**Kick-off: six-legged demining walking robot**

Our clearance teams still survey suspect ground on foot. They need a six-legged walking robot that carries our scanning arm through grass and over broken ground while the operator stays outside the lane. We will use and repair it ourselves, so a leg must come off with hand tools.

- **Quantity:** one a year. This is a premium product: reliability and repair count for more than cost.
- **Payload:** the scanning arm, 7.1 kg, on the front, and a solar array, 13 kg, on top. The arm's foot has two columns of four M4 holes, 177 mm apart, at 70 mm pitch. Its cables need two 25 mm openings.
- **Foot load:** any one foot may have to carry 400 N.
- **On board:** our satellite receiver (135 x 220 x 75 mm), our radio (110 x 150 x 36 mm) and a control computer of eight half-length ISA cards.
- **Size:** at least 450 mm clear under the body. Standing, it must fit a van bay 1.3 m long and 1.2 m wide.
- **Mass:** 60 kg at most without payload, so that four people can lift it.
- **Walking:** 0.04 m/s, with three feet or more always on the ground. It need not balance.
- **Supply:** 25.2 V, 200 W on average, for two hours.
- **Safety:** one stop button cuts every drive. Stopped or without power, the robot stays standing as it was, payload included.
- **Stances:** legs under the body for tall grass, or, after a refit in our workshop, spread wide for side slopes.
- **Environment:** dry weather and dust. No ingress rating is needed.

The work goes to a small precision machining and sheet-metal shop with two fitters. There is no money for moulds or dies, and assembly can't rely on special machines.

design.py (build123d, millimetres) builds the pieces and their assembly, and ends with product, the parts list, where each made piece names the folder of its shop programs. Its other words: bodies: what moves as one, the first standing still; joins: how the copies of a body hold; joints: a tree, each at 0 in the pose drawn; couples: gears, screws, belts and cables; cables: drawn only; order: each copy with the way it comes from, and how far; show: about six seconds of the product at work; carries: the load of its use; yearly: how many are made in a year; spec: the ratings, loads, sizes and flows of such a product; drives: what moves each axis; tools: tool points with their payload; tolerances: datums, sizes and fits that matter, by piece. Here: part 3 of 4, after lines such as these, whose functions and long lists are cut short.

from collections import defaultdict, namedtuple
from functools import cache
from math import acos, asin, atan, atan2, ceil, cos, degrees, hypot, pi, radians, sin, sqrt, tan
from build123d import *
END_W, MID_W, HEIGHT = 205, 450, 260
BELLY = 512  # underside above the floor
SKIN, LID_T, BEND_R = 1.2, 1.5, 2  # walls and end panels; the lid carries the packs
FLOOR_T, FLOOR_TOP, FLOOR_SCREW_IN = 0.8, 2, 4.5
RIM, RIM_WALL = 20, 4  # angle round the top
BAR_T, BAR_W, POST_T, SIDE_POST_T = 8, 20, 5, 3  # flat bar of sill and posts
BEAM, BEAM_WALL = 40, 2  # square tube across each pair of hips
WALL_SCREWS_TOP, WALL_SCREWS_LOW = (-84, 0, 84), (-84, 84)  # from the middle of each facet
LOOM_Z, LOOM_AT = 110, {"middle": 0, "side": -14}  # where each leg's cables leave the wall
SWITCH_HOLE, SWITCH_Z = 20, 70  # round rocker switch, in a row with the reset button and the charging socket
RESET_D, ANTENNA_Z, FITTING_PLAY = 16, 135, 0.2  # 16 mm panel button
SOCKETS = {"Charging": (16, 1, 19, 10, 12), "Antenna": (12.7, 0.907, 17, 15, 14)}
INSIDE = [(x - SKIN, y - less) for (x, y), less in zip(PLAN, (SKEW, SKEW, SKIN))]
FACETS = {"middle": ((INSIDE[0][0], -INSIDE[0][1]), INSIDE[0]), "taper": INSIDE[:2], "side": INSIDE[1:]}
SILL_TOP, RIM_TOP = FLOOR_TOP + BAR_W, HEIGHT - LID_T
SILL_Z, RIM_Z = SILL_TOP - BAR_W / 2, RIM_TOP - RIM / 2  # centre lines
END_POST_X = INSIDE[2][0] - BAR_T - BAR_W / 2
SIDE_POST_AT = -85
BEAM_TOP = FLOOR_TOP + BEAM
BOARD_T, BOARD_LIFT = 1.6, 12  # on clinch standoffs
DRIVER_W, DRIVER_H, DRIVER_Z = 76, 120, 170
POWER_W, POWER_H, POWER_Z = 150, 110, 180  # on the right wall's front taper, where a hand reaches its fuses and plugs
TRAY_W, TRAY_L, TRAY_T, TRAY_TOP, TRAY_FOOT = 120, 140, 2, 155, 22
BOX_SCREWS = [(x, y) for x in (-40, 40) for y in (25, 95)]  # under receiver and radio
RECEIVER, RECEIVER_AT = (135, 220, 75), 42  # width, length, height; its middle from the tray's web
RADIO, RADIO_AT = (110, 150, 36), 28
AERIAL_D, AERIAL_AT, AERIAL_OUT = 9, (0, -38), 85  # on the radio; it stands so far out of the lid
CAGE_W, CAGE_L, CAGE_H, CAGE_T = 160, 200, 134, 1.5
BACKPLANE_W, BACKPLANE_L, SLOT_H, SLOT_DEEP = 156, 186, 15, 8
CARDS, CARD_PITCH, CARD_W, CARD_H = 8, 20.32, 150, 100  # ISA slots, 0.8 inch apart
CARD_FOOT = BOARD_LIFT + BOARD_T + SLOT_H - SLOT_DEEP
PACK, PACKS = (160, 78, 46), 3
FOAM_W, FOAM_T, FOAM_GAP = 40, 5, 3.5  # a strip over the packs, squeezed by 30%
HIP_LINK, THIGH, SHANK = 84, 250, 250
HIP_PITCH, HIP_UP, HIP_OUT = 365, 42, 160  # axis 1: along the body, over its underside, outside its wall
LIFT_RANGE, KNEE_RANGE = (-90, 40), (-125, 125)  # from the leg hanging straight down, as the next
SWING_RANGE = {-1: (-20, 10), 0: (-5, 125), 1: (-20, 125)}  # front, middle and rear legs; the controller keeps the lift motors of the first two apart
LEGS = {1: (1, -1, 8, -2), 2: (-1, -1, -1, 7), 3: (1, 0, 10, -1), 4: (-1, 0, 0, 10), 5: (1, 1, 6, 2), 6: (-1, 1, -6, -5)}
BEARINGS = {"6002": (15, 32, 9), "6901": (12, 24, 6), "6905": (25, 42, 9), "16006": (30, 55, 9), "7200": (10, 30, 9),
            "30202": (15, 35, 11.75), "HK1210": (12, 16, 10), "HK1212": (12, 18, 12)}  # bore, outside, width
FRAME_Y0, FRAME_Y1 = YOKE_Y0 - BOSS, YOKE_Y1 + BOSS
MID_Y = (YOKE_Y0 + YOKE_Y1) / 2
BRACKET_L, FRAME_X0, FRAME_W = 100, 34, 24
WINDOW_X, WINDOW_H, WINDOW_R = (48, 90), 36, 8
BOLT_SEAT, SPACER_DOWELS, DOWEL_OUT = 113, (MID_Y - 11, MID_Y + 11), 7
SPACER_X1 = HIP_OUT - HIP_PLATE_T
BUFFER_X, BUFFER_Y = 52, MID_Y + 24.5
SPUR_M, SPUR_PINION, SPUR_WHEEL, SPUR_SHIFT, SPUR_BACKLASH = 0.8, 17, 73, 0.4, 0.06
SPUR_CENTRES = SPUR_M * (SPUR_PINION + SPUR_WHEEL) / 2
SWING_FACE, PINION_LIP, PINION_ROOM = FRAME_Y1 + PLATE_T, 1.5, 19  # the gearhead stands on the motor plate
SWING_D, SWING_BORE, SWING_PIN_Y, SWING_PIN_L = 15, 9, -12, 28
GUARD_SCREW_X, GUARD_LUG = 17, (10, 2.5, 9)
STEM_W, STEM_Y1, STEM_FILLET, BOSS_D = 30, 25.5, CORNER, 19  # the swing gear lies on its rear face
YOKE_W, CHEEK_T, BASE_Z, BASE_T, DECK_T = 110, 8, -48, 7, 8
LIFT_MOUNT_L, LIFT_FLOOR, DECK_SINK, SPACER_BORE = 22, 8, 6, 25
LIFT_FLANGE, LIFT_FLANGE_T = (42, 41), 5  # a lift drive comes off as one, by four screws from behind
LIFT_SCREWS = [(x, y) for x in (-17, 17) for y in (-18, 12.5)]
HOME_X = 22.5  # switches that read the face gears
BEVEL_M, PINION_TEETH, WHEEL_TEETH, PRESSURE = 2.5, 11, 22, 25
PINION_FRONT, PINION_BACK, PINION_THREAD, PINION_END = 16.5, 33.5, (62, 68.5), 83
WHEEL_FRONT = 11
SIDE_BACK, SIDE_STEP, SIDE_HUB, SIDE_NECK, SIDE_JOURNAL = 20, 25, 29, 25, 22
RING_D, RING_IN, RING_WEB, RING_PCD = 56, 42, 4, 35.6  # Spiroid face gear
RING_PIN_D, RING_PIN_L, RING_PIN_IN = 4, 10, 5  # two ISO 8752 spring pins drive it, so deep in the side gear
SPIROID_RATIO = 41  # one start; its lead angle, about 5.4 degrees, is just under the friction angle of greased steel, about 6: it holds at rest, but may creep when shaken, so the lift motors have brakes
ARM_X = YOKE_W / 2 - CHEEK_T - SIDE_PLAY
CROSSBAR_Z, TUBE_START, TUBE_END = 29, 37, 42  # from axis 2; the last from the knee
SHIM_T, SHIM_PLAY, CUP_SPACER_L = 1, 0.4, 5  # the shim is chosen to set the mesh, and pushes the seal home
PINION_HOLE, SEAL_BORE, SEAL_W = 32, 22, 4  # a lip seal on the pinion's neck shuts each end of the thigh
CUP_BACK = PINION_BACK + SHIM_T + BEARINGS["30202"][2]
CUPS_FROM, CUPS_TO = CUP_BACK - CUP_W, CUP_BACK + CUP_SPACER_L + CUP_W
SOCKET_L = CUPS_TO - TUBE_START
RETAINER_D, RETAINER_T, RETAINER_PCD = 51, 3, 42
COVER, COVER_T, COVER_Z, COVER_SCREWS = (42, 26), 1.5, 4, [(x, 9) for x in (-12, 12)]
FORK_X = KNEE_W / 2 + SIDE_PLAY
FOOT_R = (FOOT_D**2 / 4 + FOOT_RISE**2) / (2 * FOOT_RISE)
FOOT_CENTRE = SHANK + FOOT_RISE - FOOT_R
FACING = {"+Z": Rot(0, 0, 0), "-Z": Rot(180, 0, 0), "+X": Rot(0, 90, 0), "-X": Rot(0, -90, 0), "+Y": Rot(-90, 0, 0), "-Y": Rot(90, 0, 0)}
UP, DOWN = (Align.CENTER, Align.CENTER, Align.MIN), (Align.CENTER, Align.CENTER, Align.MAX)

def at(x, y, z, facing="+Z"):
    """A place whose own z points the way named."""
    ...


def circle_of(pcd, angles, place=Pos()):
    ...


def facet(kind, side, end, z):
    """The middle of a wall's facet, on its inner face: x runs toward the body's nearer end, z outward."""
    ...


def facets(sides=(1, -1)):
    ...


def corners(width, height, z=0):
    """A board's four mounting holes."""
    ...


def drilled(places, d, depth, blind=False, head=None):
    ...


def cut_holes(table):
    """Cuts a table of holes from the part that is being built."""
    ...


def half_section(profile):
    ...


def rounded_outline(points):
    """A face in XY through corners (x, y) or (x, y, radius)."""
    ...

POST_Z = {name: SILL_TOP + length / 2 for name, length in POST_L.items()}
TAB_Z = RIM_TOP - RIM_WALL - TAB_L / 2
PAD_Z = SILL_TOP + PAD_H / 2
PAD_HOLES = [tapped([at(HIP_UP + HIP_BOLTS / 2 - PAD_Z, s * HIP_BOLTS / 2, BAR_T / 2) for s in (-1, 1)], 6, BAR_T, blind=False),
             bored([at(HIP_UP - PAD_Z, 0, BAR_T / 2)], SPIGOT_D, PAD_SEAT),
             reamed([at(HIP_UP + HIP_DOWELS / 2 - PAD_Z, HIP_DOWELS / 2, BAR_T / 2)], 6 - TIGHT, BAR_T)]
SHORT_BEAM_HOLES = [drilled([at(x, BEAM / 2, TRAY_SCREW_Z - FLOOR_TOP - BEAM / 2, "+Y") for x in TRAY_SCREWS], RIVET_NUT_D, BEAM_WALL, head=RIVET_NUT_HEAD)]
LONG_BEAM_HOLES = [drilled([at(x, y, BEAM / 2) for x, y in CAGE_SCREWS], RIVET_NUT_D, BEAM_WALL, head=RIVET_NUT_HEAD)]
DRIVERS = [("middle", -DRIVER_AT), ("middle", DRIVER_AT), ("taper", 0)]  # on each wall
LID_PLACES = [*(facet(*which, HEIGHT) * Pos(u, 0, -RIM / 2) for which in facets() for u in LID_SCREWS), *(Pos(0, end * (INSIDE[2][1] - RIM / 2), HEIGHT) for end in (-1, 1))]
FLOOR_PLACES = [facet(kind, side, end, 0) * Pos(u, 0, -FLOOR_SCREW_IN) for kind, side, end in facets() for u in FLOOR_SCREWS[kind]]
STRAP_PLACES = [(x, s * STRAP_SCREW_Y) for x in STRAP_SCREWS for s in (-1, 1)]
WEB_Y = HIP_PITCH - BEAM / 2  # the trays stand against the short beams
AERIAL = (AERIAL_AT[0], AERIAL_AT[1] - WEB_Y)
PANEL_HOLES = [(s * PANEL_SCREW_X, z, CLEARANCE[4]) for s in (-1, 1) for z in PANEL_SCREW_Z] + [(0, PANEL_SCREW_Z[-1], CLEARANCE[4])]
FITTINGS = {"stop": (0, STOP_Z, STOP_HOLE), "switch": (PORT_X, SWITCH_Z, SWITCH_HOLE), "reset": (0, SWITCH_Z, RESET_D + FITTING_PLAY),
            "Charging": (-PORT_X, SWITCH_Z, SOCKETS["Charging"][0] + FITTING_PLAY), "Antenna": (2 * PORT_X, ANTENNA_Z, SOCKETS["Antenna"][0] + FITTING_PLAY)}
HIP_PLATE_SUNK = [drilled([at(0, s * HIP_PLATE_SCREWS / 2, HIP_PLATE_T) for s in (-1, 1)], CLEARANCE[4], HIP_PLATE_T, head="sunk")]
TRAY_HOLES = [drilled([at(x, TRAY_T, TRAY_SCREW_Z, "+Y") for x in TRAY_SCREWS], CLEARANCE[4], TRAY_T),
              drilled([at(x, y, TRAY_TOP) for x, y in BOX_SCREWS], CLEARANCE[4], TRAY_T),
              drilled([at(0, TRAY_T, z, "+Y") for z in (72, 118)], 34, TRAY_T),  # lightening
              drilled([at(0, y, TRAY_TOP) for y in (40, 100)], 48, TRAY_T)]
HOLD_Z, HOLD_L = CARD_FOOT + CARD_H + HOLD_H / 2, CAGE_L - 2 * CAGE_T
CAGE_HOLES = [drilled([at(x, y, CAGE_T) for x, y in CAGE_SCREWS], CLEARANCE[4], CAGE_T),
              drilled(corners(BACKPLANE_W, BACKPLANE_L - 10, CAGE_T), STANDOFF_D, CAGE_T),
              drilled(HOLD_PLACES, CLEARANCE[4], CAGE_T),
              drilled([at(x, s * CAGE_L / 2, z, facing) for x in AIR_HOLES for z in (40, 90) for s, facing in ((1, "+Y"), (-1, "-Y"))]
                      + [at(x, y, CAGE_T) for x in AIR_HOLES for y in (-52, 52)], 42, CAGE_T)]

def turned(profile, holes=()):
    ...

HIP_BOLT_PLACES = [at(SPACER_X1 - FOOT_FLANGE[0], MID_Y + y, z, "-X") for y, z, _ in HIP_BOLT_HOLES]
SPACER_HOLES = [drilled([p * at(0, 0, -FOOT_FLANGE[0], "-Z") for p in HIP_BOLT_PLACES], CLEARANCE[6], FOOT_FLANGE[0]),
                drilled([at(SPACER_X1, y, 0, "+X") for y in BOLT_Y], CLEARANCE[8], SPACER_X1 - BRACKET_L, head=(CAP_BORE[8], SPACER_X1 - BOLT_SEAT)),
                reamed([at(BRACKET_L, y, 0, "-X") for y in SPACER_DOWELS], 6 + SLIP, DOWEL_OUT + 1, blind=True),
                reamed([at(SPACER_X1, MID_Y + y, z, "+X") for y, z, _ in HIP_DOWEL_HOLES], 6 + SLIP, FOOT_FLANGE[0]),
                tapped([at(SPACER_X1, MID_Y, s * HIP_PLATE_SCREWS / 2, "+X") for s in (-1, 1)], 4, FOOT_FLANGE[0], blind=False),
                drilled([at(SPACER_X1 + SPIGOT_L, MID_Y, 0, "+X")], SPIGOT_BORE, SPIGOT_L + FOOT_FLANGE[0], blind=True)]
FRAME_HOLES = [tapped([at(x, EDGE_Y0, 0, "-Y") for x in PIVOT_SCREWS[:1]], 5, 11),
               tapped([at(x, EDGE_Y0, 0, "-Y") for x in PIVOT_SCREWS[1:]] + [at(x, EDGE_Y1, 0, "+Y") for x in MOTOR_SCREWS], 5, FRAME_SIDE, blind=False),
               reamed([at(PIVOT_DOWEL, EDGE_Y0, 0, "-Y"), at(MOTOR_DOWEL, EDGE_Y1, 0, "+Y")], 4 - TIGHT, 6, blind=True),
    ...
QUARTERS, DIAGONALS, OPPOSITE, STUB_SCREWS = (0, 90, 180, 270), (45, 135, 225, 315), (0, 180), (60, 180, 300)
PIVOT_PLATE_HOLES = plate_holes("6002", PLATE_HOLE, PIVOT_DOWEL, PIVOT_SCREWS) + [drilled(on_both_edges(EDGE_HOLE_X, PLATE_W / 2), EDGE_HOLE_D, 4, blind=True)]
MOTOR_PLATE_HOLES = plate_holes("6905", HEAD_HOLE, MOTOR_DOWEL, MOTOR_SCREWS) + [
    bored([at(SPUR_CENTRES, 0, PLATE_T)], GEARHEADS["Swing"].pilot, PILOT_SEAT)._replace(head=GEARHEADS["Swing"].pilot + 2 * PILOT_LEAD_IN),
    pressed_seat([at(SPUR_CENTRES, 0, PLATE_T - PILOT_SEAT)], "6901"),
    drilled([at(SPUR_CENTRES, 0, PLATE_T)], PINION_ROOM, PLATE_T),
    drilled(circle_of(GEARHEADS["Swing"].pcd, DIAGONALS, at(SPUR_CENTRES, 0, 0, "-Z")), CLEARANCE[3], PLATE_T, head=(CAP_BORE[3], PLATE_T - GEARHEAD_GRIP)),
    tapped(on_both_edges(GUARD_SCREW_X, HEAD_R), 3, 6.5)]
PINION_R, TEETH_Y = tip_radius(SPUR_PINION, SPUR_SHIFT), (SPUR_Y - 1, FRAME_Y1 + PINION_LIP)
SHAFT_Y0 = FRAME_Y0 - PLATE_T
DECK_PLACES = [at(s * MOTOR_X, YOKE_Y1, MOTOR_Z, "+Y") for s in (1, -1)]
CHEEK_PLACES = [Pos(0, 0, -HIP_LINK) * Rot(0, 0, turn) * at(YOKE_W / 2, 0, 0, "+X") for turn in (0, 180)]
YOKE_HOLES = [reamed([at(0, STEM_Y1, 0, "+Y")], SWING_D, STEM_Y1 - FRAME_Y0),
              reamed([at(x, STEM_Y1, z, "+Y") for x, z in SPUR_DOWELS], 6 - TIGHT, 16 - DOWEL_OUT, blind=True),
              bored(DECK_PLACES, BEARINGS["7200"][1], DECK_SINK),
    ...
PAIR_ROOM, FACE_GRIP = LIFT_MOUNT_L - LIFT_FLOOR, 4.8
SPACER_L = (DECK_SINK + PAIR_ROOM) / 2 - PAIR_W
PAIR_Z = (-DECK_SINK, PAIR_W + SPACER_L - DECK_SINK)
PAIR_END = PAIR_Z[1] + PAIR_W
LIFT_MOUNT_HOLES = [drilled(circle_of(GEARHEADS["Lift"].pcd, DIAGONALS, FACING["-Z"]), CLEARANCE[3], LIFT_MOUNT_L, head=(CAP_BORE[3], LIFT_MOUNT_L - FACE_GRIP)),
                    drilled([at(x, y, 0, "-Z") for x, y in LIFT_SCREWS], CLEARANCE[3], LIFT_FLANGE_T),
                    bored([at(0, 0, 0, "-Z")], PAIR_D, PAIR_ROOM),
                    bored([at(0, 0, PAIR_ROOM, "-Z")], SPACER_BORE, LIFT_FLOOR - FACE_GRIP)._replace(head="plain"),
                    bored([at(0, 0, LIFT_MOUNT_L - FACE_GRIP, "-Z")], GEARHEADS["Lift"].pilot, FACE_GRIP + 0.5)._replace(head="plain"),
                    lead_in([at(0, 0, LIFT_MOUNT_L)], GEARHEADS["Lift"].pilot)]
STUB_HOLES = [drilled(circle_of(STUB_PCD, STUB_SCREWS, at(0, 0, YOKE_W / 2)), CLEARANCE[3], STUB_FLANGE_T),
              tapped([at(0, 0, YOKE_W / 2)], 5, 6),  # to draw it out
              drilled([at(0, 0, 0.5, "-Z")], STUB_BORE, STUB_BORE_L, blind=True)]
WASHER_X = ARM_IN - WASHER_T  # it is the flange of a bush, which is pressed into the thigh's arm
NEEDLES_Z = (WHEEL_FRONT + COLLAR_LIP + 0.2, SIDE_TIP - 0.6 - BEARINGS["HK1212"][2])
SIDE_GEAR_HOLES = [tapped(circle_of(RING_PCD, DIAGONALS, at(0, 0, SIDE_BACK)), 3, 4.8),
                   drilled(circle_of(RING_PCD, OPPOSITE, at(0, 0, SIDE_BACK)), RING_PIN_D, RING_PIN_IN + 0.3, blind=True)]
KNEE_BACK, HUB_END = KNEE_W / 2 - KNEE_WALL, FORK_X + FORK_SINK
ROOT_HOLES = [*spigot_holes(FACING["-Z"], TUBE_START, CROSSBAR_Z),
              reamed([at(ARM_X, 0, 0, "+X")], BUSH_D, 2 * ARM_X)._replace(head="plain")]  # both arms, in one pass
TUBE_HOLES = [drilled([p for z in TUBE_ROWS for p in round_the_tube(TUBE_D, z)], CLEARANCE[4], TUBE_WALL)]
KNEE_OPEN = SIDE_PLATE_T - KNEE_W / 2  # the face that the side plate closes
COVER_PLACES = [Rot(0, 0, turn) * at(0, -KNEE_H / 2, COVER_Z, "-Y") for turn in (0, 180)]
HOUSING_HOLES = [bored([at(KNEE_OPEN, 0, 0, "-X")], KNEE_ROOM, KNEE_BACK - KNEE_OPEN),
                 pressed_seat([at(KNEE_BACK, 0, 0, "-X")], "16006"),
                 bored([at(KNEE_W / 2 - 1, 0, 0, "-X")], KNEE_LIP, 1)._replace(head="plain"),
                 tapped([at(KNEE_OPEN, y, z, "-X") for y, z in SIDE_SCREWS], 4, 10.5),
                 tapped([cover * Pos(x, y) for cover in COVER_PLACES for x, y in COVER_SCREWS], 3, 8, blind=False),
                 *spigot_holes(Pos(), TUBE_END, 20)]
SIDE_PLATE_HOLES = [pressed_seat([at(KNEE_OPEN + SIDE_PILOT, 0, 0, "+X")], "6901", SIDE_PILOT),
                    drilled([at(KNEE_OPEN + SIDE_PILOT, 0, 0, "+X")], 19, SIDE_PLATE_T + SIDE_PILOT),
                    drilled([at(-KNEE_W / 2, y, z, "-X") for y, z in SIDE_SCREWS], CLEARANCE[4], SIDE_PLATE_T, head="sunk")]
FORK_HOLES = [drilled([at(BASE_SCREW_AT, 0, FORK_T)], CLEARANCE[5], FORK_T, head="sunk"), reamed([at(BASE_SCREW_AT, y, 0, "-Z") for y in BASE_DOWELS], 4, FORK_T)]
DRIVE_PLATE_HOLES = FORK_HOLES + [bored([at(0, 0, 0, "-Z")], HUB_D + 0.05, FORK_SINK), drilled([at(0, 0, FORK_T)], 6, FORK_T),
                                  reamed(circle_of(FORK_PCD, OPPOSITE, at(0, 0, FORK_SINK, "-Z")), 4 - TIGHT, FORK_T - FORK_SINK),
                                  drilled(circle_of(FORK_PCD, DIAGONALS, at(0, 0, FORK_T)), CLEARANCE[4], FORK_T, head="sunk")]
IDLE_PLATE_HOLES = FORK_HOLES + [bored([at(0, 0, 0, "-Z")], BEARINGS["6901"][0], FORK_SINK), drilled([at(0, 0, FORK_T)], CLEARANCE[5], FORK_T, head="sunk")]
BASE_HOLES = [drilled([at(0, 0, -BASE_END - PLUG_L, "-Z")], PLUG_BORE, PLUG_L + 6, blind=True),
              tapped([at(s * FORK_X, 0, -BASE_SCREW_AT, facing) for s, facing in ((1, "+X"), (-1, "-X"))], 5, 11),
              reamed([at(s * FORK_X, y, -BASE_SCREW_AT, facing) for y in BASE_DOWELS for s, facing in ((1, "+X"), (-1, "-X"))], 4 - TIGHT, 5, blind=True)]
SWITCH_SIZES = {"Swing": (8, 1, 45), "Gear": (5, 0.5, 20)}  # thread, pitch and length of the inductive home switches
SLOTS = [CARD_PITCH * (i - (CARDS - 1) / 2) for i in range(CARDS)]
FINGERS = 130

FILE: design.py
SUPPLY_BLOCK = (0, -BACKPLANE_L / 2 + 7, 12)  # the backplane's supply terminal: x, y, height


def make_backplane():
    with BuildPart() as backplane:
        Box(BACKPLANE_W, BACKPLANE_L, BOARD_T, align=UP)
        with Locations(*[(0, y, BOARD_T) for y in SLOTS]):
            Box(FINGERS + 6, 9, SLOT_H, align=UP)
        with Locations(*[(0, y, BOARD_T + SLOT_H) for y in SLOTS]):
            Box(FINGERS + 0.4, BOARD_T, SLOT_DEEP, align=DOWN, mode=Mode.SUBTRACT)
        with Locations((*SUPPLY_BLOCK[:2], BOARD_T)):
            Box(22, 9, SUPPLY_BLOCK[2], align=UP)
        cut_holes([drilled(corners(BACKPLANE_W, BACKPLANE_L - 10, BOARD_T), 3.2, BOARD_T)])
    return backplane.part


HEADER_X, HEADER_Y = 45, 5.3  # a card's cable header, at its upper edge


def make_card(chips):
    """A half-length ISA card, standing on its fingers, with its chips (x, z, width, height, thickness)."""
    with BuildPart() as card:
        Box(FINGERS, BOARD_T, CARD_H, align=UP)
        with Locations((0, 0, CARD_H)):
            Box(CARD_W, BOARD_T, CARD_H - SLOT_DEEP - 1, align=DOWN)
        for x, z, width, height, thick in [*chips, *[(s * HEADER_X, CARD_H - 6, 42, 12, 9) for s in (-1, 1)]]:
            with Locations((x, BOARD_T / 2, z)):
                Box(width, thick, height, align=(Align.CENTER, Align.MIN, Align.CENTER))
    return card.part


PID_CHIPS = [(x, 50, 15, 37, 4.5) for x in (-45, 0, 45)]
PROCESSOR_CHIPS = [(-25, 50, 50, 50, 14), (40, 50, 28, 28, 3)]
ANALOGUE_CHIPS = [(-30, 50, 37, 15, 4.5), (35, 45, 25, 25, 9)]

STOP_DEEP, STOP_TERMINAL = 47, (0, 19, -39)


def make_stop_body():
    with BuildPart() as body:
        revolve(half_section([(0, -13), (11, -13), (11, 0), (14.75, 0), (14.75, 11, 1), (9.15, 11), (9.15, 5), (0, 5)]), Axis.Z)
    return body.part


def make_stop_head():
    with BuildPart() as head:
        revolve(half_section([(0, 10.2), (9.1, 10.2), (9.1, 20), (20, 20), (20, 39), (0, 39)]), Axis.Z)
        fillet(head.edges().group_by(Axis.Z)[-1], 9.5)
    return head.part


def make_stop_nut():
    with BuildPart() as nut:
        with BuildSketch(Plane.XY.offset(-SKIN)):
            Circle(14.5)
            Circle(11, mode=Mode.SUBTRACT)
            with PolarLocations(14.5, 12):
                Circle(1.45, mode=Mode.SUBTRACT)
        extrude(amount=-6)
    return nut.part


def make_stop_contacts():
    with BuildPart() as contacts:
        with Locations((0, 0, -13)):
            Box(29.5, 29.5, 6, align=DOWN)
        with Locations((0, 0, -STOP_DEEP)):
            Box(9.7, 2 * STOP_TERMINAL[1], STOP_DEEP - 19, align=UP)
    return contacts.part


SWITCH_TAB, ROCKER_R = (0, 3.5, -22), 8.3


def make_main_switch_body():
    r = SWITCH_HOLE / 2 - 0.15
    with BuildPart() as switch:
        revolve(half_section([(0, -14), (r, -14), (r, 0), (r + 1.65, 0), (r + 1.65, 2, 0.8), (0, 2)]), Axis.Z)
        with BuildSketch(Plane.XZ):  # sprung wings that snap behind the panel
            for s in (-1, 1):
                add(rounded_outline([(s * (r - 1), -SKIN), (s * (r + 0.7), -SKIN), (s * (r - 0.4), -12), (s * (r - 1), -12)]))
        extrude(amount=2, both=True)
        Sphere(ROCKER_R + 0.2, mode=Mode.SUBTRACT)
        with Locations(*[(0, s * SWITCH_TAB[1], SWITCH_TAB[2]) for s in (-1, 1)]):
            Box(4.8, 0.8, 8, align=UP)
    return switch.part


def make_main_switch_rocker():
    with BuildPart() as rocker:
        Sphere(ROCKER_R)
        Box(2 * ROCKER_R, 2 * ROCKER_R, 7, rotation=(10, 0, 0), mode=Mode.INTERSECT)
    return rocker.part


RESET_THREAD, RESET_DEEP, RESET_TRAVEL = 15, 26, 2.5


def make_reset_body():
    r = RESET_D / 2
    return turned([(0, -RESET_DEEP), (r - 1, -RESET_DEEP), (r - 1, -RESET_THREAD), (r, -RESET_THREAD), (r, 0), (r + 1, 0), (r + 1, 2, 0.8), (6.05, 2), (6.05, -0.5 - RESET_TRAVEL), (0, -0.5 - RESET_TRAVEL)])


def make_reset_head():
    return turned([(0, -0.5), (6, -0.5), (6, 2.3, 0.3), (0, 2.3)])


def make_panel_socket(kind):
    """Its flange lies behind the panel; the contacts are not drawn"""
    d, _, flange, before, behind = SOCKETS[kind]
    return turned([(0, -SKIN - behind), (d / 2 - 2, -SKIN - behind), (d / 2 - 2, -SKIN - 2.5), (flange / 2, -SKIN - 2.5), (flange / 2, -SKIN), (d / 2, -SKIN),
                   (d / 2, before, 0.4), (d / 2 - 1.4, before), (d / 2 - 1.4, 0), (0, 0)])


# ---------------------------------------------------------------- putting it together
PLACES, BODIES = defaultdict(list), defaultdict(list)
JOINS, JOINTS, COUPLES, DRIVES, ORDER = [], [], [], [], []
WAYS = {"+X": (1, 0, 0), "-X": (-1, 0, 0), "+Y": (0, 1, 0), "-Y": (0, -1, 0), "+Z": (0, 0, 1), "-Z": (0, 0, -1)}


def point(place, *xyz):
    return [round(v, 3) for v in (place * Pos(*xyz or (0, 0, 0))).position]


def direction(place, way):
    return [round(v, 6) for v in (place * Pos(*WAYS.get(way, way))).position - place.position]


def copy_of(name, place, body):
    PLACES[name].append(place)
    BODIES[body].append(f"{name}-{len(PLACES[name])}")
    return BODIES[body][-1]


def join(kind, piece, *others):
    JOINS.extend([piece, other, kind] for other in others)


class Bench:
    """A run of assembly steps. With a name, it is a group that is built aside and fitted as one."""

    def __init__(self, name=None, body="body"):
        self.name, self.body, self.steps = name, body, []

    def step(self, copies, place, way, travel):
        self.steps.append({"put": copies, **({"from": direction(place, way), "travel": travel} if self.steps else {})})

    def put(self, name, place, way="+Z", travel=60, body=None):
        """One piece, which comes in along one of its own axes."""
        copy = copy_of(name, place, body or self.body)
        self.step([copy], place, way, travel)
        return copy

    def put_all(self, name, places, way="+Z", travel=60, body=None):
        """Pieces that don't touch each other; those that come the same way share a step."""
        copies, alike = [copy_of(name, place, body or self.body) for place in places], defaultdict(list)
        for copy, place in zip(copies, places):
            alike[tuple(direction(place, way))].append((copy, place))
        for batch in alike.values():
            self.step([copy for copy, _ in batch], batch[0][1], way, travel)
        return copies

    def tie(self, name, place):
        copy = copy_of(name, place, self.body)
        self.steps.append({"put": [copy], "in_place": "tied"})
        return copy

    def by_way_of(self, *moves):
        """The last step comes round a corner; the moves lead from its place outward."""
        self.steps[-1] = {"put": self.steps[-1]["put"], "path": [list(move) for move in moves]}

    def dowels(self, size, row, place, host, deep=None):
        """Hardened pins, pressed into a row of holes that are reamed under size in aluminium."""
        join("press", host, *self.put_all(f"Dowel {size}", seats(row, place, -(deep or row.depth)), travel=20))

    def screws(self, size, places, body=None, beyond=6):
        return self.put_all(SCREWS[size], places, travel=int(size.split("x")[1]) + beyond, body=body)

    def unit(self, parts, place, way="+Z", travel=60):
        """The parts of a bought unit, as (name, body) or (name, body, turn about z)."""
        copies = [copy_of(name, place * Rot(0, 0, *turn or [0]), body) for name, body, *turn in parts]
        self.step(copies, place, way, travel)
        return copies

    def bearing(self, size, place, inner, outer, way="+Z", travel=30):
        return self.unit([(f"Bearing {size} inner", inner), (f"Bearing {size} outer", outer)], place, way, travel)

    def needle_bearing(self, size, place, shaft, way, travel=20):
        """Returns its cup, which is pressed in."""
        return self.unit([(f"Bearing {size} cup", self.body), (f"Bearing {size} needles", shaft)], place, way, travel)[0]

    def fit(self, group, place, way, travel):
        ORDER.append({"group": group.name, "steps": group.steps})
        self.step([f"@{group.name}"], place, way, travel)


# Screws and nuts go in with medium thread locker, except those in plastics, on boards and in the lid.
SCREW_KINDS = {"ISO4762": "Cap screw", "ISO7380": "Button screw", "ISO10642": "Countersunk screw"}
SCREWS = {f"{standard} {size}": f"{SCREW_KINDS[standard]} {size}" for standard, sizes in {
    "ISO4762": ("M3x8", "M3x10", "M3x12", "M5x12", "M6x20", "M8x25"),
    "ISO7380": ("M3x6", "M3x8", "M4x6", "M4x8", "M4x12"),
    "ISO10642": ("M4x10", "M4x12", "M4x16", "M5x12", "M5x16")}.items() for size in sizes}
PANEL_SCREW, SMALL_SCREW = "ISO7380 M4x8", "ISO7380 M3x6"


def seats(row, place, lift=0):
    """Where the heads of a row of screws bear."""
    return [place * p * Pos(0, 0, lift - (row.head[1] if isinstance(row.head, tuple) else 0)) for p in row.places]


def upright(x, y, z, outward):
    return Plane((x, y, z), x_dir=(0, 0, 1), z_dir=outward).location


HULL = Pos(0, 0, BELLY)
ENDS = {-1: HULL, 1: HULL * Rot(0, 0, 180)}  # the front end, and the same turned round for the rear
SIDES = {1: HULL, -1: HULL * Rot(0, 0, 180)}
shop = Bench()

def sill_at(kind, side, end):
    return f"Sill {kind}", HULL * facet(kind, side, end, SILL_Z), "+Y" if side * end > 0 else "-Y"


def rim_at(kind, side, end):
    hand = side * end
    name = "Rim middle" if kind == "middle" else f"Rim {kind} {'right' if hand > 0 else 'left'}"
    return name, HULL * facet(kind, side, end, RIM_TOP) * (Rot(180, 0, 0) if hand > 0 else Rot(0, 180, 0)), "-Y"


def weld_ring(bar_at, across, z, depth):
    """Ten mitred bars round the plan, and one across each end."""
    bars = {which: shop.put(*bar_at(*which), HEIGHT) for which in facets()}
    for end in ENDS:
        bars["end", end] = shop.put(across, HULL * Pos(0, end * (INSIDE[2][1] - depth / 2), z), travel=HEIGHT)
        for side in SIDES:
            join("weld", bars["taper", side, end], bars["middle", side, 1], bars["side", side, end])
            join("weld", bars["end", end], bars["side", side, end])
    return bars


def weld_frame():
    sill, posts, beams, pads = weld_ring(sill_at, "Sill end", SILL_Z, BAR_T), [], [], []
    for end in (-1, 0, 1):
        kind = "side" if end else "middle"
        place = ENDS.get(end, HULL) * Pos(0, -HIP_PITCH * abs(end), FLOOR_TOP + BEAM / 2)
        beam = shop.put("Short beam" if end else "Long beam", place, travel=HEIGHT)
        beams.append((beam, seats((SHORT_BEAM_HOLES if end else LONG_BEAM_HOLES)[0], place)))
        for side in SIDES:
            bar = kind, side, end or 1
            place = HULL * upright(side * (FACETS[kind][1][0] - BAR_T / 2), end * HIP_PITCH, PAD_Z, (side, 0, 0))
            pad = shop.put("Hip pad", place, "+X", HEIGHT)
            pads.append((pad, place))
            join("weld", beam, sill[bar], pad)
            join("weld", pad, sill[bar])
            if end:
                x, y, _ = point(facet(*bar, 0), SIDE_POST_AT, 0, -SIDE_POST_T / 2)
                posts.append((shop.put("Side post", HULL * upright(x, y, POST_Z["Side post"], (side, 0, 0)), "+X", HEIGHT), [bar]))
                place = HULL * upright(side * END_POST_X, end * (INSIDE[2][1] - POST_T / 2), POST_Z["End post"], (0, side, 0))
                posts.append((shop.put("End post", place, "+X", HEIGHT), [("end", end)]))
    rim = weld_ring(rim_at, "Rim end", RIM_TOP - RIM_WALL / 2, RIM)
    for post, bars in posts:
        join("weld", post, *[ring[bar] for ring in (sill, rim) for bar in bars])
    for end in ENDS:
        join("weld", rim["end", end], shop.put("Rim tab", HULL * upright(0, end * (INSIDE[2][1] - POST_T / 2), TAB_Z, (0, end, 0))))
    for pad, place in pads:
        shop.dowels("6x20", PAD_HOLES[-1], place, pad)
    for beam, places in beams:
        join("crimp", beam, *shop.put_all("Rivet nut", places, travel=20))  # set with a pulling tool, which folds their necks


def fit_standoffs(bench, sheet, places):
    join("press", sheet, *bench.put_all("Standoff", places, "-Z", 20))


def fit_board(bench, sheet, name, place, width, height):
    """A board on four clinch standoffs; the place lies on the sheet's far face."""
    fit_standoffs(bench, sheet, [place * p for p in corners(width, height)])
    bench.put(name, place * Pos(0, 0, BOARD_LIFT), travel=30)
    bench.screws(SMALL_SCREW, [place * p for p in corners(width, height, BOARD_LIFT + BOARD_T)])


def driver_place(side, index):
    kind, u = DRIVERS[index]
    return SIDES[side] * facet(kind, 1, 1, DRIVER_Z) * Pos(u, 0, SKIN) * Rot(0, 180, 0)


def power_place(side):
    return SIDES[side] * facet("taper", 1, -1, POWER_Z) * Pos(0, 0, SKIN) * Rot(180, 0, 0)


def gland_place(side, end):
    kind = "side" if end else "middle"
    return HULL * facet(kind, side, end or 1, LOOM_Z) * Pos(LOOM_AT[kind], 0, SKIN)


def fit_wall(side):
    bench = Bench(f"side wall {'right' if side > 0 else 'left'}")
    wall = bench.put("Side wall", SIDES[side])
    glands = [gland_place(side, end) for end in (-1, 0, 1)]
    bench.put_all("Gland", glands, travel=20)
    bench.put_all("Gland nut", [place * at(0, 0, -SKIN, "-Z") for place in glands], travel=20)
    for index in range(len(DRIVERS)):
        fit_board(bench, wall, "Driver board", driver_place(side, index), DRIVER_W, DRIVER_H)
    if side > 0:
        fit_board(bench, wall, "Power board", power_place(side), POWER_W, POWER_H)
    else:
        fit_standoffs(bench, wall, [power_place(side) * p for p in corners(POWER_W, POWER_H)])
    shop.fit(bench, SIDES[side], "+X", 200)
    rows = ((RIM_Z, WALL_SCREWS_TOP), (SILL_Z, WALL_SCREWS_LOW))
    shop.screws(PANEL_SCREW, [HULL * facet(*which, z) * Pos(u, 0, SKIN) for which in facets((side,)) for z, row in rows for u in row])


PANELS = {end: place * at(0, -INSIDE[2][1], 0, "-Y") for end, place in ENDS.items()}
FITTED = {name: PANELS[1] * Pos(x, z, SKIN) for name, (x, z, _) in FITTINGS.items()}
STOP_PLACE, SWITCH_PLACE, RESET_PLACE = FITTED["stop"], FITTED["switch"], FITTED["reset"]


def fit_panels():
    shop.put("Front panel", PANELS[-1], travel=80)
    shop.screws(PANEL_SCREW, [PANELS[-1] * Pos(x, z, SKIN) for x, z, _ in PANEL_HOLES])
    rear = Bench("rear panel")
    panel = rear.put("Rear panel", PANELS[1])
    rear.unit([("Stop button body", "body"), ("Stop button head", "stop button")], STOP_PLACE, travel=30)
    rear.put("Stop button nut", STOP_PLACE, "-Z", 20)
    rear.put("Stop button contacts", STOP_PLACE, "-Z", 20)
    join("snap", panel, rear.unit([("Main switch body", "body"), ("Main switch rocker", "rocker")], SWITCH_PLACE, travel=30)[0])
    rear.unit([("Reset button body", "body"), ("Reset button head", "reset button")], RESET_PLACE, travel=35)
    rear.put("Reset button nut", RESET_PLACE * at(0, 0, -SKIN, "-Z"), travel=30)
    for kind in SOCKETS:
        rear.put(f"{kind} socket", FITTED[kind], "-Z", 25)
        rear.put(f"{kind} socket nut", FITTED[kind], travel=20)
    shop.fit(rear, PANELS[1], "+Z", 80)
    shop.screws(PANEL_SCREW, [PANELS[1] * Pos(x, z, SKIN) for x, z, _ in PANEL_HOLES])
    JOINTS.append({"name": "reset button", "type": "slide", "on": "body", "moves": "reset button", "at": point(RESET_PLACE, 0, 0, 2),
                   "axis": direction(RESET_PLACE, "-Z"), "range": [0, RESET_TRAVEL]})
    JOINTS.append({"name": "stop button", "type": "slide", "on": "body", "moves": "stop button", "at": point(STOP_PLACE, 0, 0, 39),
                   "axis": direction(STOP_PLACE, "-Z"), "range": [0, 5]})
    JOINTS.append({"name": "main switch", "type": "hinge", "on": "body", "moves": "rocker", "at": point(SWITCH_PLACE),
                   "axis": direction(SWITCH_PLACE, "-X"), "range": [0, 20]})


CAGE = HULL * Pos(0, 0, BEAM_TOP)
CARD_NAMES = ["Processor card", *["Axis card"] * 6, "Analogue card"]
CARD_PLACES = [CAGE * Pos(0, y, CARD_FOOT) for y in SLOTS]


def fit_computer():
    bench = Bench("card cage")
    fit_standoffs(bench, bench.put("Card cage", CAGE), [CAGE * p for p in corners(BACKPLANE_W, BACKPLANE_L - 10)])
    shop.fit(bench, CAGE, "+Z", HEIGHT)
    shop.screws("ISO7380 M4x12", seats(CAGE_HOLES[0], CAGE))
    shop.put("Backplane", CAGE * Pos(0, 0, BOARD_LIFT), travel=HEIGHT)
    shop.screws(SMALL_SCREW, [CAGE * p for p in corners(BACKPLANE_W, BACKPLANE_L - 10, BOARD_LIFT + BOARD_T)])
    for name, place in zip(CARD_NAMES, CARD_PLACES):
        shop.put(name, place, travel=HEIGHT)
    shop.put("Hold-down bar", CAGE * Pos(0, 0, HOLD_Z) * Rot(0, 0, 90), travel=HEIGHT / 2)
    shop.screws("ISO7380 M4x12", seats(CAGE_HOLES[2], CAGE))


TRAYS = {end: place * Pos(0, -WEB_Y, 0) for end, place in ENDS.items()}
BOXES = {"Radio": TRAYS[-1] * Pos(0, RADIO_AT, TRAY_TOP), "Receiver": TRAYS[1] * Pos(0, RECEIVER_AT, TRAY_TOP)}


def fit_tray(end, box):
    bench = Bench(f"{box.lower()} tray")
    bench.put("Tray", TRAYS[end])
    bench.put(box, BOXES[box])
    bench.screws(PANEL_SCREW, [TRAYS[end] * at(x, y, TRAY_TOP - TRAY_T, "-Z") for x, y in BOX_SCREWS])
    shop.fit(bench, HULL, "+Z", HEIGHT)
    shop.screws("ISO7380 M4x12", seats(TRAY_HOLES[0], TRAYS[end]), beyond=TRAY_L + 20)


UNDER_LID = HULL * Pos(0, 0, RIM_TOP)
PACK_PLACES = [UNDER_LID * Pos(0, PACK[1] * (i - (PACKS - 1) / 2), -FOAM_GAP) for i in range(PACKS)]


def fit_lid():
    bench, strap = Bench("lid"), Bench("battery strap")
    lid = bench.put("Lid", UNDER_LID)
    bench.put("Aerial grommet", UNDER_LID * Pos(*AERIAL, LID_T), travel=20)
    join("glue", lid, bench.put("Battery pad", UNDER_LID * Pos(0, 0, -FOAM_T), "-Z"))
    for place in PACK_PLACES:
        bench.put("Battery pack", place, "-Z")
    join("press", strap.put("Battery strap", UNDER_LID), *strap.put_all("Clinch nut", [UNDER_LID * at(x, y, -CAGE_T, "-Z") for x, y in STRAP_PLACES], travel=10))
    bench.fit(strap, UNDER_LID, "-Z", 60)
    bench.screws(PANEL_SCREW, [UNDER_LID * Pos(x, y, LID_T) for x, y in STRAP_PLACES])
    shop.fit(bench, HULL, "+Z", AERIAL_OUT + 25)
    shop.screws(PANEL_SCREW, [HULL * Pos(p.position) for p in LID_PLACES])


def gearmotor(bench, kind, place, rotor, turn=0):
    parts = [(f"{kind} {part}", bench.body) for part in ("gearhead", "gearhead flange", "motor", "brake", "encoder")]
    gearhead, _, motor, *_, output = bench.unit([*parts, (f"{kind} gearhead shaft", rotor, turn)], place, travel=30)
    return gearhead, motor, output

class Leg:

    def __init__(self, number, side, end, swing, lean):
        self.number, self.side, self.end, self.swing = number, side, end, swing
        self.inward = -side if end < 0 else side  # the middle and rear legs point their motors forward
        stretch = (BELLY + HIP_UP - FOOT_R) / cos(radians(swing)) - HIP_LINK - FOOT_CENTRE * cos(radians(lean))
        self.lift = -degrees(acos(stretch / THIGH))  # puts the foot on the floor
        self.knee = lean - self.lift
        self.shaft_turn, self.face_gears = 180 / PINION_TEETH - self.knee * WHEEL_TEETH / PINION_TEETH, {}
        wall = (END_W if end else MID_W) / 2
        self.root = HULL * Pos(side * (wall + HIP_OUT), end * HIP_PITCH, HIP_UP) * Rot(0, 0, 180 * (end >= 0)) * Pos(0, -MID_Y, 0)
        self.bracket = self.root * Rot(0, 180 * (self.inward < 0), 0)
        self.hip = self.root * Rot(0, self.inward * swing, 0)
        self.thigh = self.hip * Pos(0, 0, -HIP_LINK) * Rot(self.lift, 0, 0)
        self.knee_box = self.thigh * Pos(0, 0, -THIGH)
        self.shank = self.knee_box * Rot(self.knee, 0, 0)
        self.swing_motor = self.bracket * at(SPUR_CENTRES, SWING_FACE, 0, "+Y")
        self.lift_motors = {hand: self.hip * deck * Pos(0, 0, LIFT_MOUNT_L) * Rot(0, 0, 90) for hand, deck in zip("AB", DECK_PLACES)}

    def __getitem__(self, link):
        return f"{link} {self.number}"

    def hinge(self, name, on, moves, place, axis, limits=None, now=0):
        JOINTS.append({"name": self[name], "type": "hinge", "on": on, "moves": self[moves], "at": point(place), "axis": direction(place, axis),
                       **({"range": [round(limit - now, 1) for limit in limits]} if limits else {})})

    def couple(self, follows, drive, ratio, between, **more):
        COUPLES.append({"follows": self[follows], "drive": self[drive], "ratio": ratio, "between": between, **more})

    def pinion_cartridge(self, host, housing, name, place, start):
        """A bevel pinion with its seal and its pair of bearings, preloaded on the bench, slid into a spigot and clamped there."""
        shaft, thigh = self["knee shaft"], self["thigh"]
        bench, turned_to = Bench(self[name], shaft), place * Rot(0, 0, self.shaft_turn if start == TUBE_END else -self.shaft_turn)
        pinion = bench.put("Bevel pinion", turned_to)
        join("press", housing, bench.put("Pinion seal", place * Pos(0, 0, PINION_BACK - SEAL_W - 0.3), body=thigh))
        bench.put("Pinion shim", place * Pos(0, 0, PINION_BACK))
        bench.bearing("30202", place * at(0, 0, CUP_BACK, "-Z"), shaft, thigh, "-Z", 55)
        bench.put("Cup spacer", place * Pos(0, 0, CUP_BACK), travel=45, body=thigh)
        bench.bearing("30202", place * Pos(0, 0, CUP_BACK + CUP_SPACER_L), shaft, thigh, travel=40)
        bench.put("Pinion nut", turned_to * Pos(0, 0, CUP_BACK + CUP_SPACER_L + BEARINGS["30202"][2]), travel=25)
        host.fit(bench, place, "+Z", 60)
        if start > TUBE_START:  # the knee's spigot is the longer by one spacer
            host.put("Cup spacer", place * Pos(0, 0, CUPS_TO), travel=30)
        host.put("Bearing retainer", place * Pos(0, 0, start + SOCKET_L), travel=30)
        host.screws("ISO4762 M3x10", circle_of(RETAINER_PCD, QUARTERS, place * Pos(0, 0, start + SOCKET_L + RETAINER_T)))
        return pinion

    def differential(self):
        """The thigh's root with both side gears, which the hip's pinion then holds apart."""
        bench, gears = Bench(self["thigh root"], self["thigh"]), {}
        root = bench.put("Thigh root", self.thigh)
        bench.dowels("4x6", ROOT_HOLES[-2], self.thigh, root)
        arms = [self.thigh * Rot(0, 0, turn) for turn in OPPOSITE]
        join("press", root, *bench.put_all("Thrust washer", [arm * FACING["+X"] for arm in arms], "-Z", 15))
        for hand, arm, phase in zip("AB", arms, (0, 180 / WHEEL_TEETH)):  # opposite a tooth of the pinion lies a gap
            place = arm * Rot(phase - self.knee, 0, 0) * FACING["+X"]
            cartridge, gears[hand], self.face_gears[hand] = self.side_gear(hand, place)
            bench.fit(cartridge, place, "-Z", 10)
            bench.by_way_of(direction(place, (0, 0, WASHER_X - ARM_X)), direction(self.thigh, (0, 0, 60)))
        pinion = self.pinion_cartridge(bench, root, "hip pinion", self.thigh * FACING["-Z"], TUBE_START)
        for hand, sign in zip("AB", (1, -1)):
            self.couple(f"side gear {hand}", "knee shaft", sign * PINION_TEETH / WHEEL_TEETH, [gears[hand], pinion])
        return bench

    def knee_gear(self):
        bench, place = Bench(self["knee gear"], self["shank"]), self.shank * FACING["+X"]
        wheel = bench.put("Knee wheel", place)
        join("press", wheel, bench.put("Knee axle", place, "-Z", 30))
        return bench, wheel

    def thigh_and_shank(self):
        bench, box, thigh, shank = Bench(self["thigh"], self["thigh"]), self.knee_box, self["thigh"], self["shank"]
        housing = bench.put("Knee housing", box)
        bench.dowels("4x6", HOUSING_HOLES[-1], box, housing)
        join("press", housing, bench.bearing("16006", box * at(KNEE_BACK, 0, 0, "+X"), shank, thigh, "-Z", 60)[1])
        gear, wheel = self.knee_gear()
        bench.fit(gear, box, "-X", 70)
        side = Bench(self["knee side"], thigh)
        join("press", side.put("Knee side plate", box), side.bearing("6901", box * at(KNEE_OPEN, 0, 0, "-X"), shank, thigh, "-Z")[1])
        bench.fit(side, box, "-X", 30)
        bench.screws("ISO10642 M4x16", seats(SIDE_PLATE_HOLES[2], box))
        knee_pinion = self.pinion_cartridge(bench, housing, "knee pinion", box, TUBE_END)
        bench.put("Knee shaft", self.thigh * Rot(0, 0, self.shaft_turn), travel=30, body=self["knee shaft"])
        bench.put("Thigh tube", self.thigh, travel=THIGH)
        bench.fit(self.differential(), self.thigh, "+Z", 55)
        bench.screws("ISO7380 M4x6", seats(TUBE_HOLES[0], self.thigh))
        bench.put_all("Dark knee cover" if self.number in DARK_COVERS else "Knee cover", [box * p for p in COVER_PLACES], travel=20)
        bench.screws(SMALL_SCREW, [box * p * Pos(x, y, COVER_T) for p in COVER_PLACES for x, y in COVER_SCREWS])

        lower = Bench(self["shank"], shank)
        base, tube = lower.put("Fork base", self.shank), lower.put("Shank tube", self.shank, "-Z", 30)
        insert = lower.put("Foot insert", self.shank, "-Z", 30)
        foot = lower.put("Foot", self.shank, "-Z", 30)
        join("glue", tube, base, insert)
        join("glue", insert, foot)
        lower.dowels("4x10", BASE_HOLES[2], self.shank, base)
        drive, idle = (self.shank * Rot(0, 0, turn) * at(FORK_X, 0, 0, "+X") for turn in (0, 180))
        lower.dowels("4x10", DRIVE_PLATE_HOLES[-2], drive, lower.put("Drive fork plate", drive, travel=20))
        lower.screws("ISO10642 M5x16", seats(FORK_HOLES[0], drive))
        bench.fit(lower, drive, "+Z", 80)
        bench.screws("ISO10642 M4x12", seats(DRIVE_PLATE_HOLES[-1], drive), shank)
        bench.put("Idle fork plate", idle, travel=20, body=shank)
        bench.screws("ISO10642 M5x16", seats(FORK_HOLES[0], idle), shank)
        bench.screws("ISO10642 M5x12", seats(IDLE_PLATE_HOLES[-1], idle), shank)

        self.hinge("lift", self["hip"], "thigh", self.thigh, "+X", LIFT_RANGE, self.lift)
        self.hinge("knee", thigh, "shank", box, "+X", KNEE_RANGE, self.knee)
        self.hinge("knee shaft", thigh, "knee shaft", self.thigh, "+Z")
        self.couple("knee shaft", "knee", -WHEEL_TEETH / PINION_TEETH, [knee_pinion, wheel])
        return bench

    def lift_drive(self, hip, hand, deck):
        """Spiroid pinion in its pair of bearings, mount and gearmotor, built up as one cartridge."""
        rotor, bench = self[f"lift motor {hand}"], Bench(self[f"lift drive {hand}"], hip.body)
        shaft = Bench(self[f"Spiroid pinion {hand}"], rotor)
        worm = shaft.put(f"Spiroid pinion {HANDS[hand]}", deck)
        shaft.bearing("7200", deck * Pos(0, 0, PAIR_Z[0]), rotor, hip.body, travel=45)
        shaft.put("Bearing spacer", deck * Pos(0, 0, PAIR_Z[1] - SPACER_L), travel=35, body=hip.body)
        shaft.bearing("7200", deck * Pos(0, 0, PAIR_Z[1]), rotor, hip.body)
        shaft.put("Shaft nut", deck * Pos(0, 0, PAIR_END), travel=15)  # sets the pair's preload
        bench.put("Lift mount", deck)
        gearhead, motor, output = gearmotor(bench, "Lift", self.lift_motors[hand], rotor, -90)
        bench.screws("ISO4762 M3x10", seats(LIFT_MOUNT_HOLES[0], deck), beyond=PAIR_ROOM)
        bench.put("Bearing spacer", deck * Pos(0, 0, PAIR_END), "-Z", 30)
        bench.fit(shaft, deck, "-Z", 35)
        hip.fit(bench, deck, "+Z", 45)
        hip.screws("ISO4762 M3x10", [deck * Pos(x, y, LIFT_FLANGE_T) for x, y in LIFT_SCREWS])
        join("tie", motor, hip.tie("Cable tie", self.lift_motors[hand] * Pos(0, 0, TIE_AT) * Rot(180 * (hand == "A"), 0, 0)))
        self.hinge(f"lift motor {hand}", hip.body, f"lift motor {hand}", deck, "+Z")
        return worm, [gearhead, output]

    def side_gear(self, hand, place):
        """Bevel wheel and face gear, with two needle bearings and the thrust collar."""
        bench = Bench(self[f"side gear {hand}"], self[f"side gear {hand}"])
        gear = bench.put("Side gear", place)
        for z, way in zip(NEEDLES_Z, ("-Z", "+Z")):
            join("press", gear, bench.needle_bearing("HK1212", place * Pos(0, 0, z), self["hip"], way))
        face_gear = bench.put(f"Spiroid gear {HANDS[hand]}", place, travel=35)
        bench.screws("ISO4762 M3x8", circle_of(RING_PCD, DIAGONALS, place * Pos(0, 0, SIDE_BACK + RING_WEB)))
        pins = bench.put_all("Spring pin 4x10", seats(SIDE_GEAR_HOLES[1], place, RING_PIN_L - RING_PIN_IN), travel=30)
        for host in (gear, face_gear):
            join("press", host, *pins)
        join("press", gear, bench.put("Thrust collar", place * at(0, 0, WHEEL_FRONT, "-Z"), travel=10))
        self.hinge(f"side gear {hand}", self["thigh"], f"side gear {hand}", self.thigh, "+X")
        return bench, gear, face_gear

    def hip_and_differential(self):
        bench, limb = Bench(self["leg"], self["hip"]), self.thigh_and_shank()
        self.yoke = bench.put("Hip yoke", self.hip)
        bench.dowels("6x16", YOKE_HOLES[1], self.hip, self.yoke)
        bench.put_all("Gear home switch", seats(YOKE_HOLES[-1], self.hip * Pos(0, 0, SWITCH_SIZES["Gear"][2])), "-Z", 50)
        bench.put_all("Gear switch nut", [self.hip * Pos(s * HOME_X, 0, BASE_Z) for s in (1, -1)], travel=70)
        bench.fit(limb, self.hip, "-Z", 70)
        for cheek in CHEEK_PLACES:
            axle = self.hip * cheek * Pos(0, 0, -YOKE_W / 2)
            bench.put("Stub axle", axle)
            bench.screws("ISO7380 M3x8", seats(STUB_HOLES[0], axle))
        drives = [self.lift_drive(bench, hand, self.hip * deck) for hand, deck in zip("AB", DECK_PLACES)]
        for hand, sign, (worm, _) in zip("AB", (1, -1), drives):
            self.couple(f"lift motor {hand}", "lift" if hand == "A" else f"side gear {hand}", sign * SPIROID_RATIO, [worm, self.face_gears[hand]], unit=True)
        DRIVES.append({"joint": self["lift"], "by": drives[0][1], "rated": LIFT_TORQUE[0], "peak": LIFT_TORQUE[1], "speed": LIFT_SPEED, "with": self["knee"], "brake": True})
        DRIVES.append({"joint": self["knee"], "by": drives[1][1], "rated": KNEE_TORQUE[0], "peak": KNEE_TORQUE[1], "speed": LIFT_SPEED, "with": self["lift"], "brake": True})
        return bench

    def swing_drive(self):
        """Motor plate with gearmotor and spur pair, on the bracket's frame."""
        bench, hip, rotor = Bench(self["swing drive"]), self["hip"], self["swing motor"]
        place, on_axis = self.bracket * at(0, FRAME_Y1, 0, "+Y"), self.swing_motor * Pos(0, 0, -SWING_FACE)
        plate = bench.put("Motor plate", place)
        inner, outer = bench.bearing("6905", place, hip, "body", "-Z")
        join("press", plate, outer, bench.bearing("6901", on_axis * Pos(0, 0, TEETH_Y[1]), rotor, "body")[1])
        toward = 180 * (self.inward < 0)  # from the gear to the pinion
        turn = 180 + 180 / SPUR_PINION - (self.inward * self.swing - toward) * SPUR_WHEEL / SPUR_PINION
        gearhead, _, output = gearmotor(bench, "Swing", self.swing_motor, rotor, turn)
        bench.screws("ISO4762 M3x12", seats(MOTOR_PLATE_HOLES[-2], place))
        pinion = bench.put("Swing pinion", on_axis * Rot(0, 0, turn), "-Z", 30, rotor)
        join("glue", pinion, output)  # retaining compound takes up the play on the flat
        gear = bench.put("Swing gear", self.hip * FACING["+Y"], "-Z", 40, hip)
        join("press", gear, inner)
        for hand, way, seat in zip(("right", "left"), ("+Y", "-Y"), seats(MOTOR_PLATE_HOLES[-1], place, GUARD_LUG[1])):
            bench.put(f"Gear guard {hand}", self.bracket * FACING["+Y"], way, 40)
            bench.screws("ISO7380 M3x8", [seat])
        frame = Bench(self["bracket frame"])
        host = frame.put("Bracket frame", self.bracket)
        join("press", host, frame.needle_bearing("HK1210", on_axis * Pos(0, 0, STEM_Y1 - BEARINGS["HK1210"][2]), rotor, "+Z", 35))
        frame.dowels("4x10", FRAME_HOLES[2], self.bracket, host)
        frame.dowels("6x16", FRAME_HOLES[4], self.bracket, host, 16 - DOWEL_OUT)
        frame.put("Swing buffer", self.root * at(self.inward * BUFFER_X, BUFFER_Y, -FRAME_W / 2, "-Z"), travel=15)
        bench.fit(frame, place, "-Z", 100)
        bench.screws("ISO4762 M5x12", seats(MOTOR_PLATE_HOLES[3], place))
        self.hinge("swing", "body", "hip", self.root, (0, self.inward, 0), SWING_RANGE[self.end], self.swing)
        self.hinge("swing motor", "body", "swing motor", self.swing_motor, (0, 0, self.inward))
        self.couple("swing motor", "swing", -SPUR_WHEEL / SPUR_PINION, [pinion, gear])
        DRIVES.append({"joint": self["swing"], "by": [gearhead, output], "rated": SWING_TORQUE[0], "peak": SWING_TORQUE[1], "speed": SWING_SPEED, "brake": True})
        return bench

    def build(self):
        drive, bench, bracket = self.swing_drive(), self.hip_and_differential(), self.bracket
        bench.fit(drive, self.root, "+Y", 250)
        shaft = bench.put("Swing shaft", self.hip * FACING["+Y"], travel=SWING_FACE - SHAFT_Y0 + 2)
        join("press", self.yoke, bench.put("Spring pin 5x28", self.hip * Pos(0, SWING_PIN_Y, 0) * Rot(0, -90 * self.inward, 0) * Rot(0, 0, 90) * Pos(0, 0, SWING_PIN_L / 2), travel=40))
        bench.body = "body"
        pivot, place = Bench(self["pivot plate"]), bracket * at(0, FRAME_Y0, 0, "-Y")
        plate = pivot.put("Pivot plate", place)
        inner, outer = pivot.bearing("6002", place, self["hip"], "body", "-Z")
        join("press", plate, outer)
        join("glue", inner, shaft)  # retaining compound of low strength, which lets go under a puller
        bench.fit(pivot, place, "+Z", 30)
        bench.screws("ISO4762 M5x12", seats(PIVOT_PLATE_HOLES[3], place))
        switch = bracket * at(SWING_D / 2 + 1, MID_Y, 0, "+X")
        bench.put("Swing home switch", switch, travel=BRACKET_L)
        bench.put("Swing switch nut", bracket * at(WINDOW_X[0], MID_Y, 0, "+X"))
        bench.by_way_of(direction(switch, (0, 0, (WINDOW_X[1] - WINDOW_X[0]) / 2)), (0, 0, 40))
        bench.put("Hip spacer", bracket, "+X", 20)
        bench.screws("ISO4762 M8x25", seats(SPACER_HOLES[1], bracket))
        place = bracket * at(SPACER_X1, MID_Y, 0, "+X") * Rot(0, 0, 90)
        bench.put("Hip plate", place, travel=20)
        bench.screws("ISO10642 M4x10", seats(HIP_PLATE_SUNK[0], place))
        shop.fit(bench, bracket, "-X", 200)
        shop.screws("ISO4762 M6x20", [bracket * p for p in HIP_BOLT_PLACES])


# At 7300 rpm a lift motor gives 85 N mm (3 A), and the shorter swing motor 68 (2.4 A). Torques are (rated, peak), in N m; speeds are degrees a second.
SWING_TORQUE, SWING_SPEED = (40, 56), 41  # 246:1 at 60% and the spur stage at 95%; the gearhead gives 10, and 13.8 at the 3.3 A limit, and bears 10 and 15
# One lift motor gives its side gear 71, and 99.5 at the 4.2 A limit, through 62:1 at 70% and the Spiroid stage at 47%.
# A side gear carries half of lift and knee together, so both axes give their ratings at once.
LIFT_TORQUE, LIFT_SPEED = (80, 110), 17
KNEE_TORQUE = (62, 89)  # its bevel flanks then see 1490 and 1790 MPa; they bear 1500 for good, and 2000 for a million steps
HANDS = {"A": "right", "B": "left"}  # the two Spiroid sets of a hip mirror each other
TIE_AT, DARK_COVERS = 68, (1, 5)

legs = [Leg(number, *pose) for number, pose in LEGS.items()]
weld_frame()
shop.put("Floor", HULL * Pos(0, 0, FLOOR_TOP - FLOOR_T), "-Z")
shop.screws(SMALL_SCREW, [HULL * at(p.position.X, p.position.Y, FLOOR_TOP - FLOOR_T, "-Z") for p in FLOOR_PLACES])
fit_panels()
fit_computer()
fit_tray(-1, "Radio")
fit_tray(1, "Receiver")
for side in SIDES:
    fit_wall(side)
for leg in legs:
    leg.build()
fit_lid()
ORDER += shop.steps


# ---------------------------------------------------------------- wiring
# Two motor rails, 25.2 V (29.4 V full), one for each side's three legs: 3 A mean, 25 A with all nine motors at their rating, 35 A at their limits.
#   Each has a pack of its own, a 30 A fuse and a 40 A relay, then a 10 A fuse and a two-core 1.5 mm2 cable for each driver board.
#   The left rail has a fourth outlet, for the scanning arm.
# Logic rail, 25.2 V, 2 A: pack 3, on a smaller plug, a 5 A fuse and the main switch. It feeds the backplane's converter (5 V, 8 A), the
#   radio and the receiver, each by a two-core cable, and both relays' coils through the stop button's NC contact.
# A relay holds only while its own rail is live. The stop button therefore cuts all 18 drives until it is released and the reset button is pressed,
#   which charges the rails through 10 ohms before the relays close. A four-core cable shows button and rails to the analogue card.
# The packs stay in place: a mains charger with an output for each (1.3 A, then a constant 29.4 V) plugs into the rear panel. Pins 1 to 3 reach
#   packs 1 to 3 by a four-core 0.34 mm2 cable, each through its own 2 A fuse and a diode that keeps the open socket dead; pin 4 is their return.
#   Each pack's own protection board balances its cells and watches their temperature.
# Each driver board serves one leg. Its three H-bridges reach the swing motor (limited to 3.3 A) and both lift motors (4.2 A) by
#   0.75 mm2 cables; each has two thinner cores more, from a transistor to the motor's brake (motor rail, 3 W; half voltage then holds it open). Each encoder (5 V) has a
#   five-core cable, and each home switch (motor rail, through a 0.2 A resetting fuse) a three-core one.
# A ribbon takes PWM, direction, enable and brake release from the leg's axis card, and brings back current, fault, encoder and home signals.
# Radio and receiver each have a data cable to the processor card. A coaxial lead joins the receiver to its socket; the antenna's mast is not fitted.
# Without power the robot stays as it stands: springs apply all 18 brakes (42 N m at a swing axis, where they slip before the gearheads are overloaded, and 102 at a side gear), and the Spiroid stages help to hold lift and knee.
# Each home switch is on to one side of the standing pose and off to the other, so that homing takes a few degrees, in a known direction.
CABLES = []
BLACK, GREY = "black rubber", "#b4b6ba plastic"
PLUG_TOP = BOARD_LIFT + BOARD_T + 9
STRAND, LOOP_R = 4.8, 16  # spacing of the nine cables in a gland; their tightest loop
SERVICE_X, SERVICE_Z, SERVICE_R, SERVICE_TILT = 78, -34, 35, 10  # the service loop under each bracket: its centre, its radius and how it sags
SERVICE_Y, SERVICE_ANGLES = -50, range(15, 156, 35)  # how far forward that centre lies, and the points of the turn round it


def cable(d, finish, *stations):
    """Stations are (body, point, way), or (body, point) where the cable follows the chord between its neighbours."""
    points = [Vector(station[1]) for station in stations]
    chord = lambda i: [round(v, 3) for v in (points[i + 1] - points[i - 1]).normalized()]
    CABLES.append({"d": d, "finish": finish, "through": [[body, xyz, way[0] if way else chord(i)] for i, (body, xyz, *way) in enumerate(stations)]})


def on(place, xyz, way=None, body="body"):
    return (body, point(place, *xyz), *([direction(place, way)] if way else []))


def plug(board, xy, leaving=True):
    return on(board, (*xy, PLUG_TOP), "+Z" if leaving else "-Z")


def arch(board, start, end):
    """A half loop over a board, wider than its ends where they lie close."""
    span = Vector(end) - Vector(start)
    way, r = span.normalized(), max(span.length / 2, LOOP_R)
    centre = Vector(*start, PLUG_TOP + 1.5 * LOOP_R) + span / 2
    return [on(board, centre - way * r, "+Z"), on(board, centre + Vector(0, 0, r), tuple(way)), on(board, centre + way * r, "-Z")]
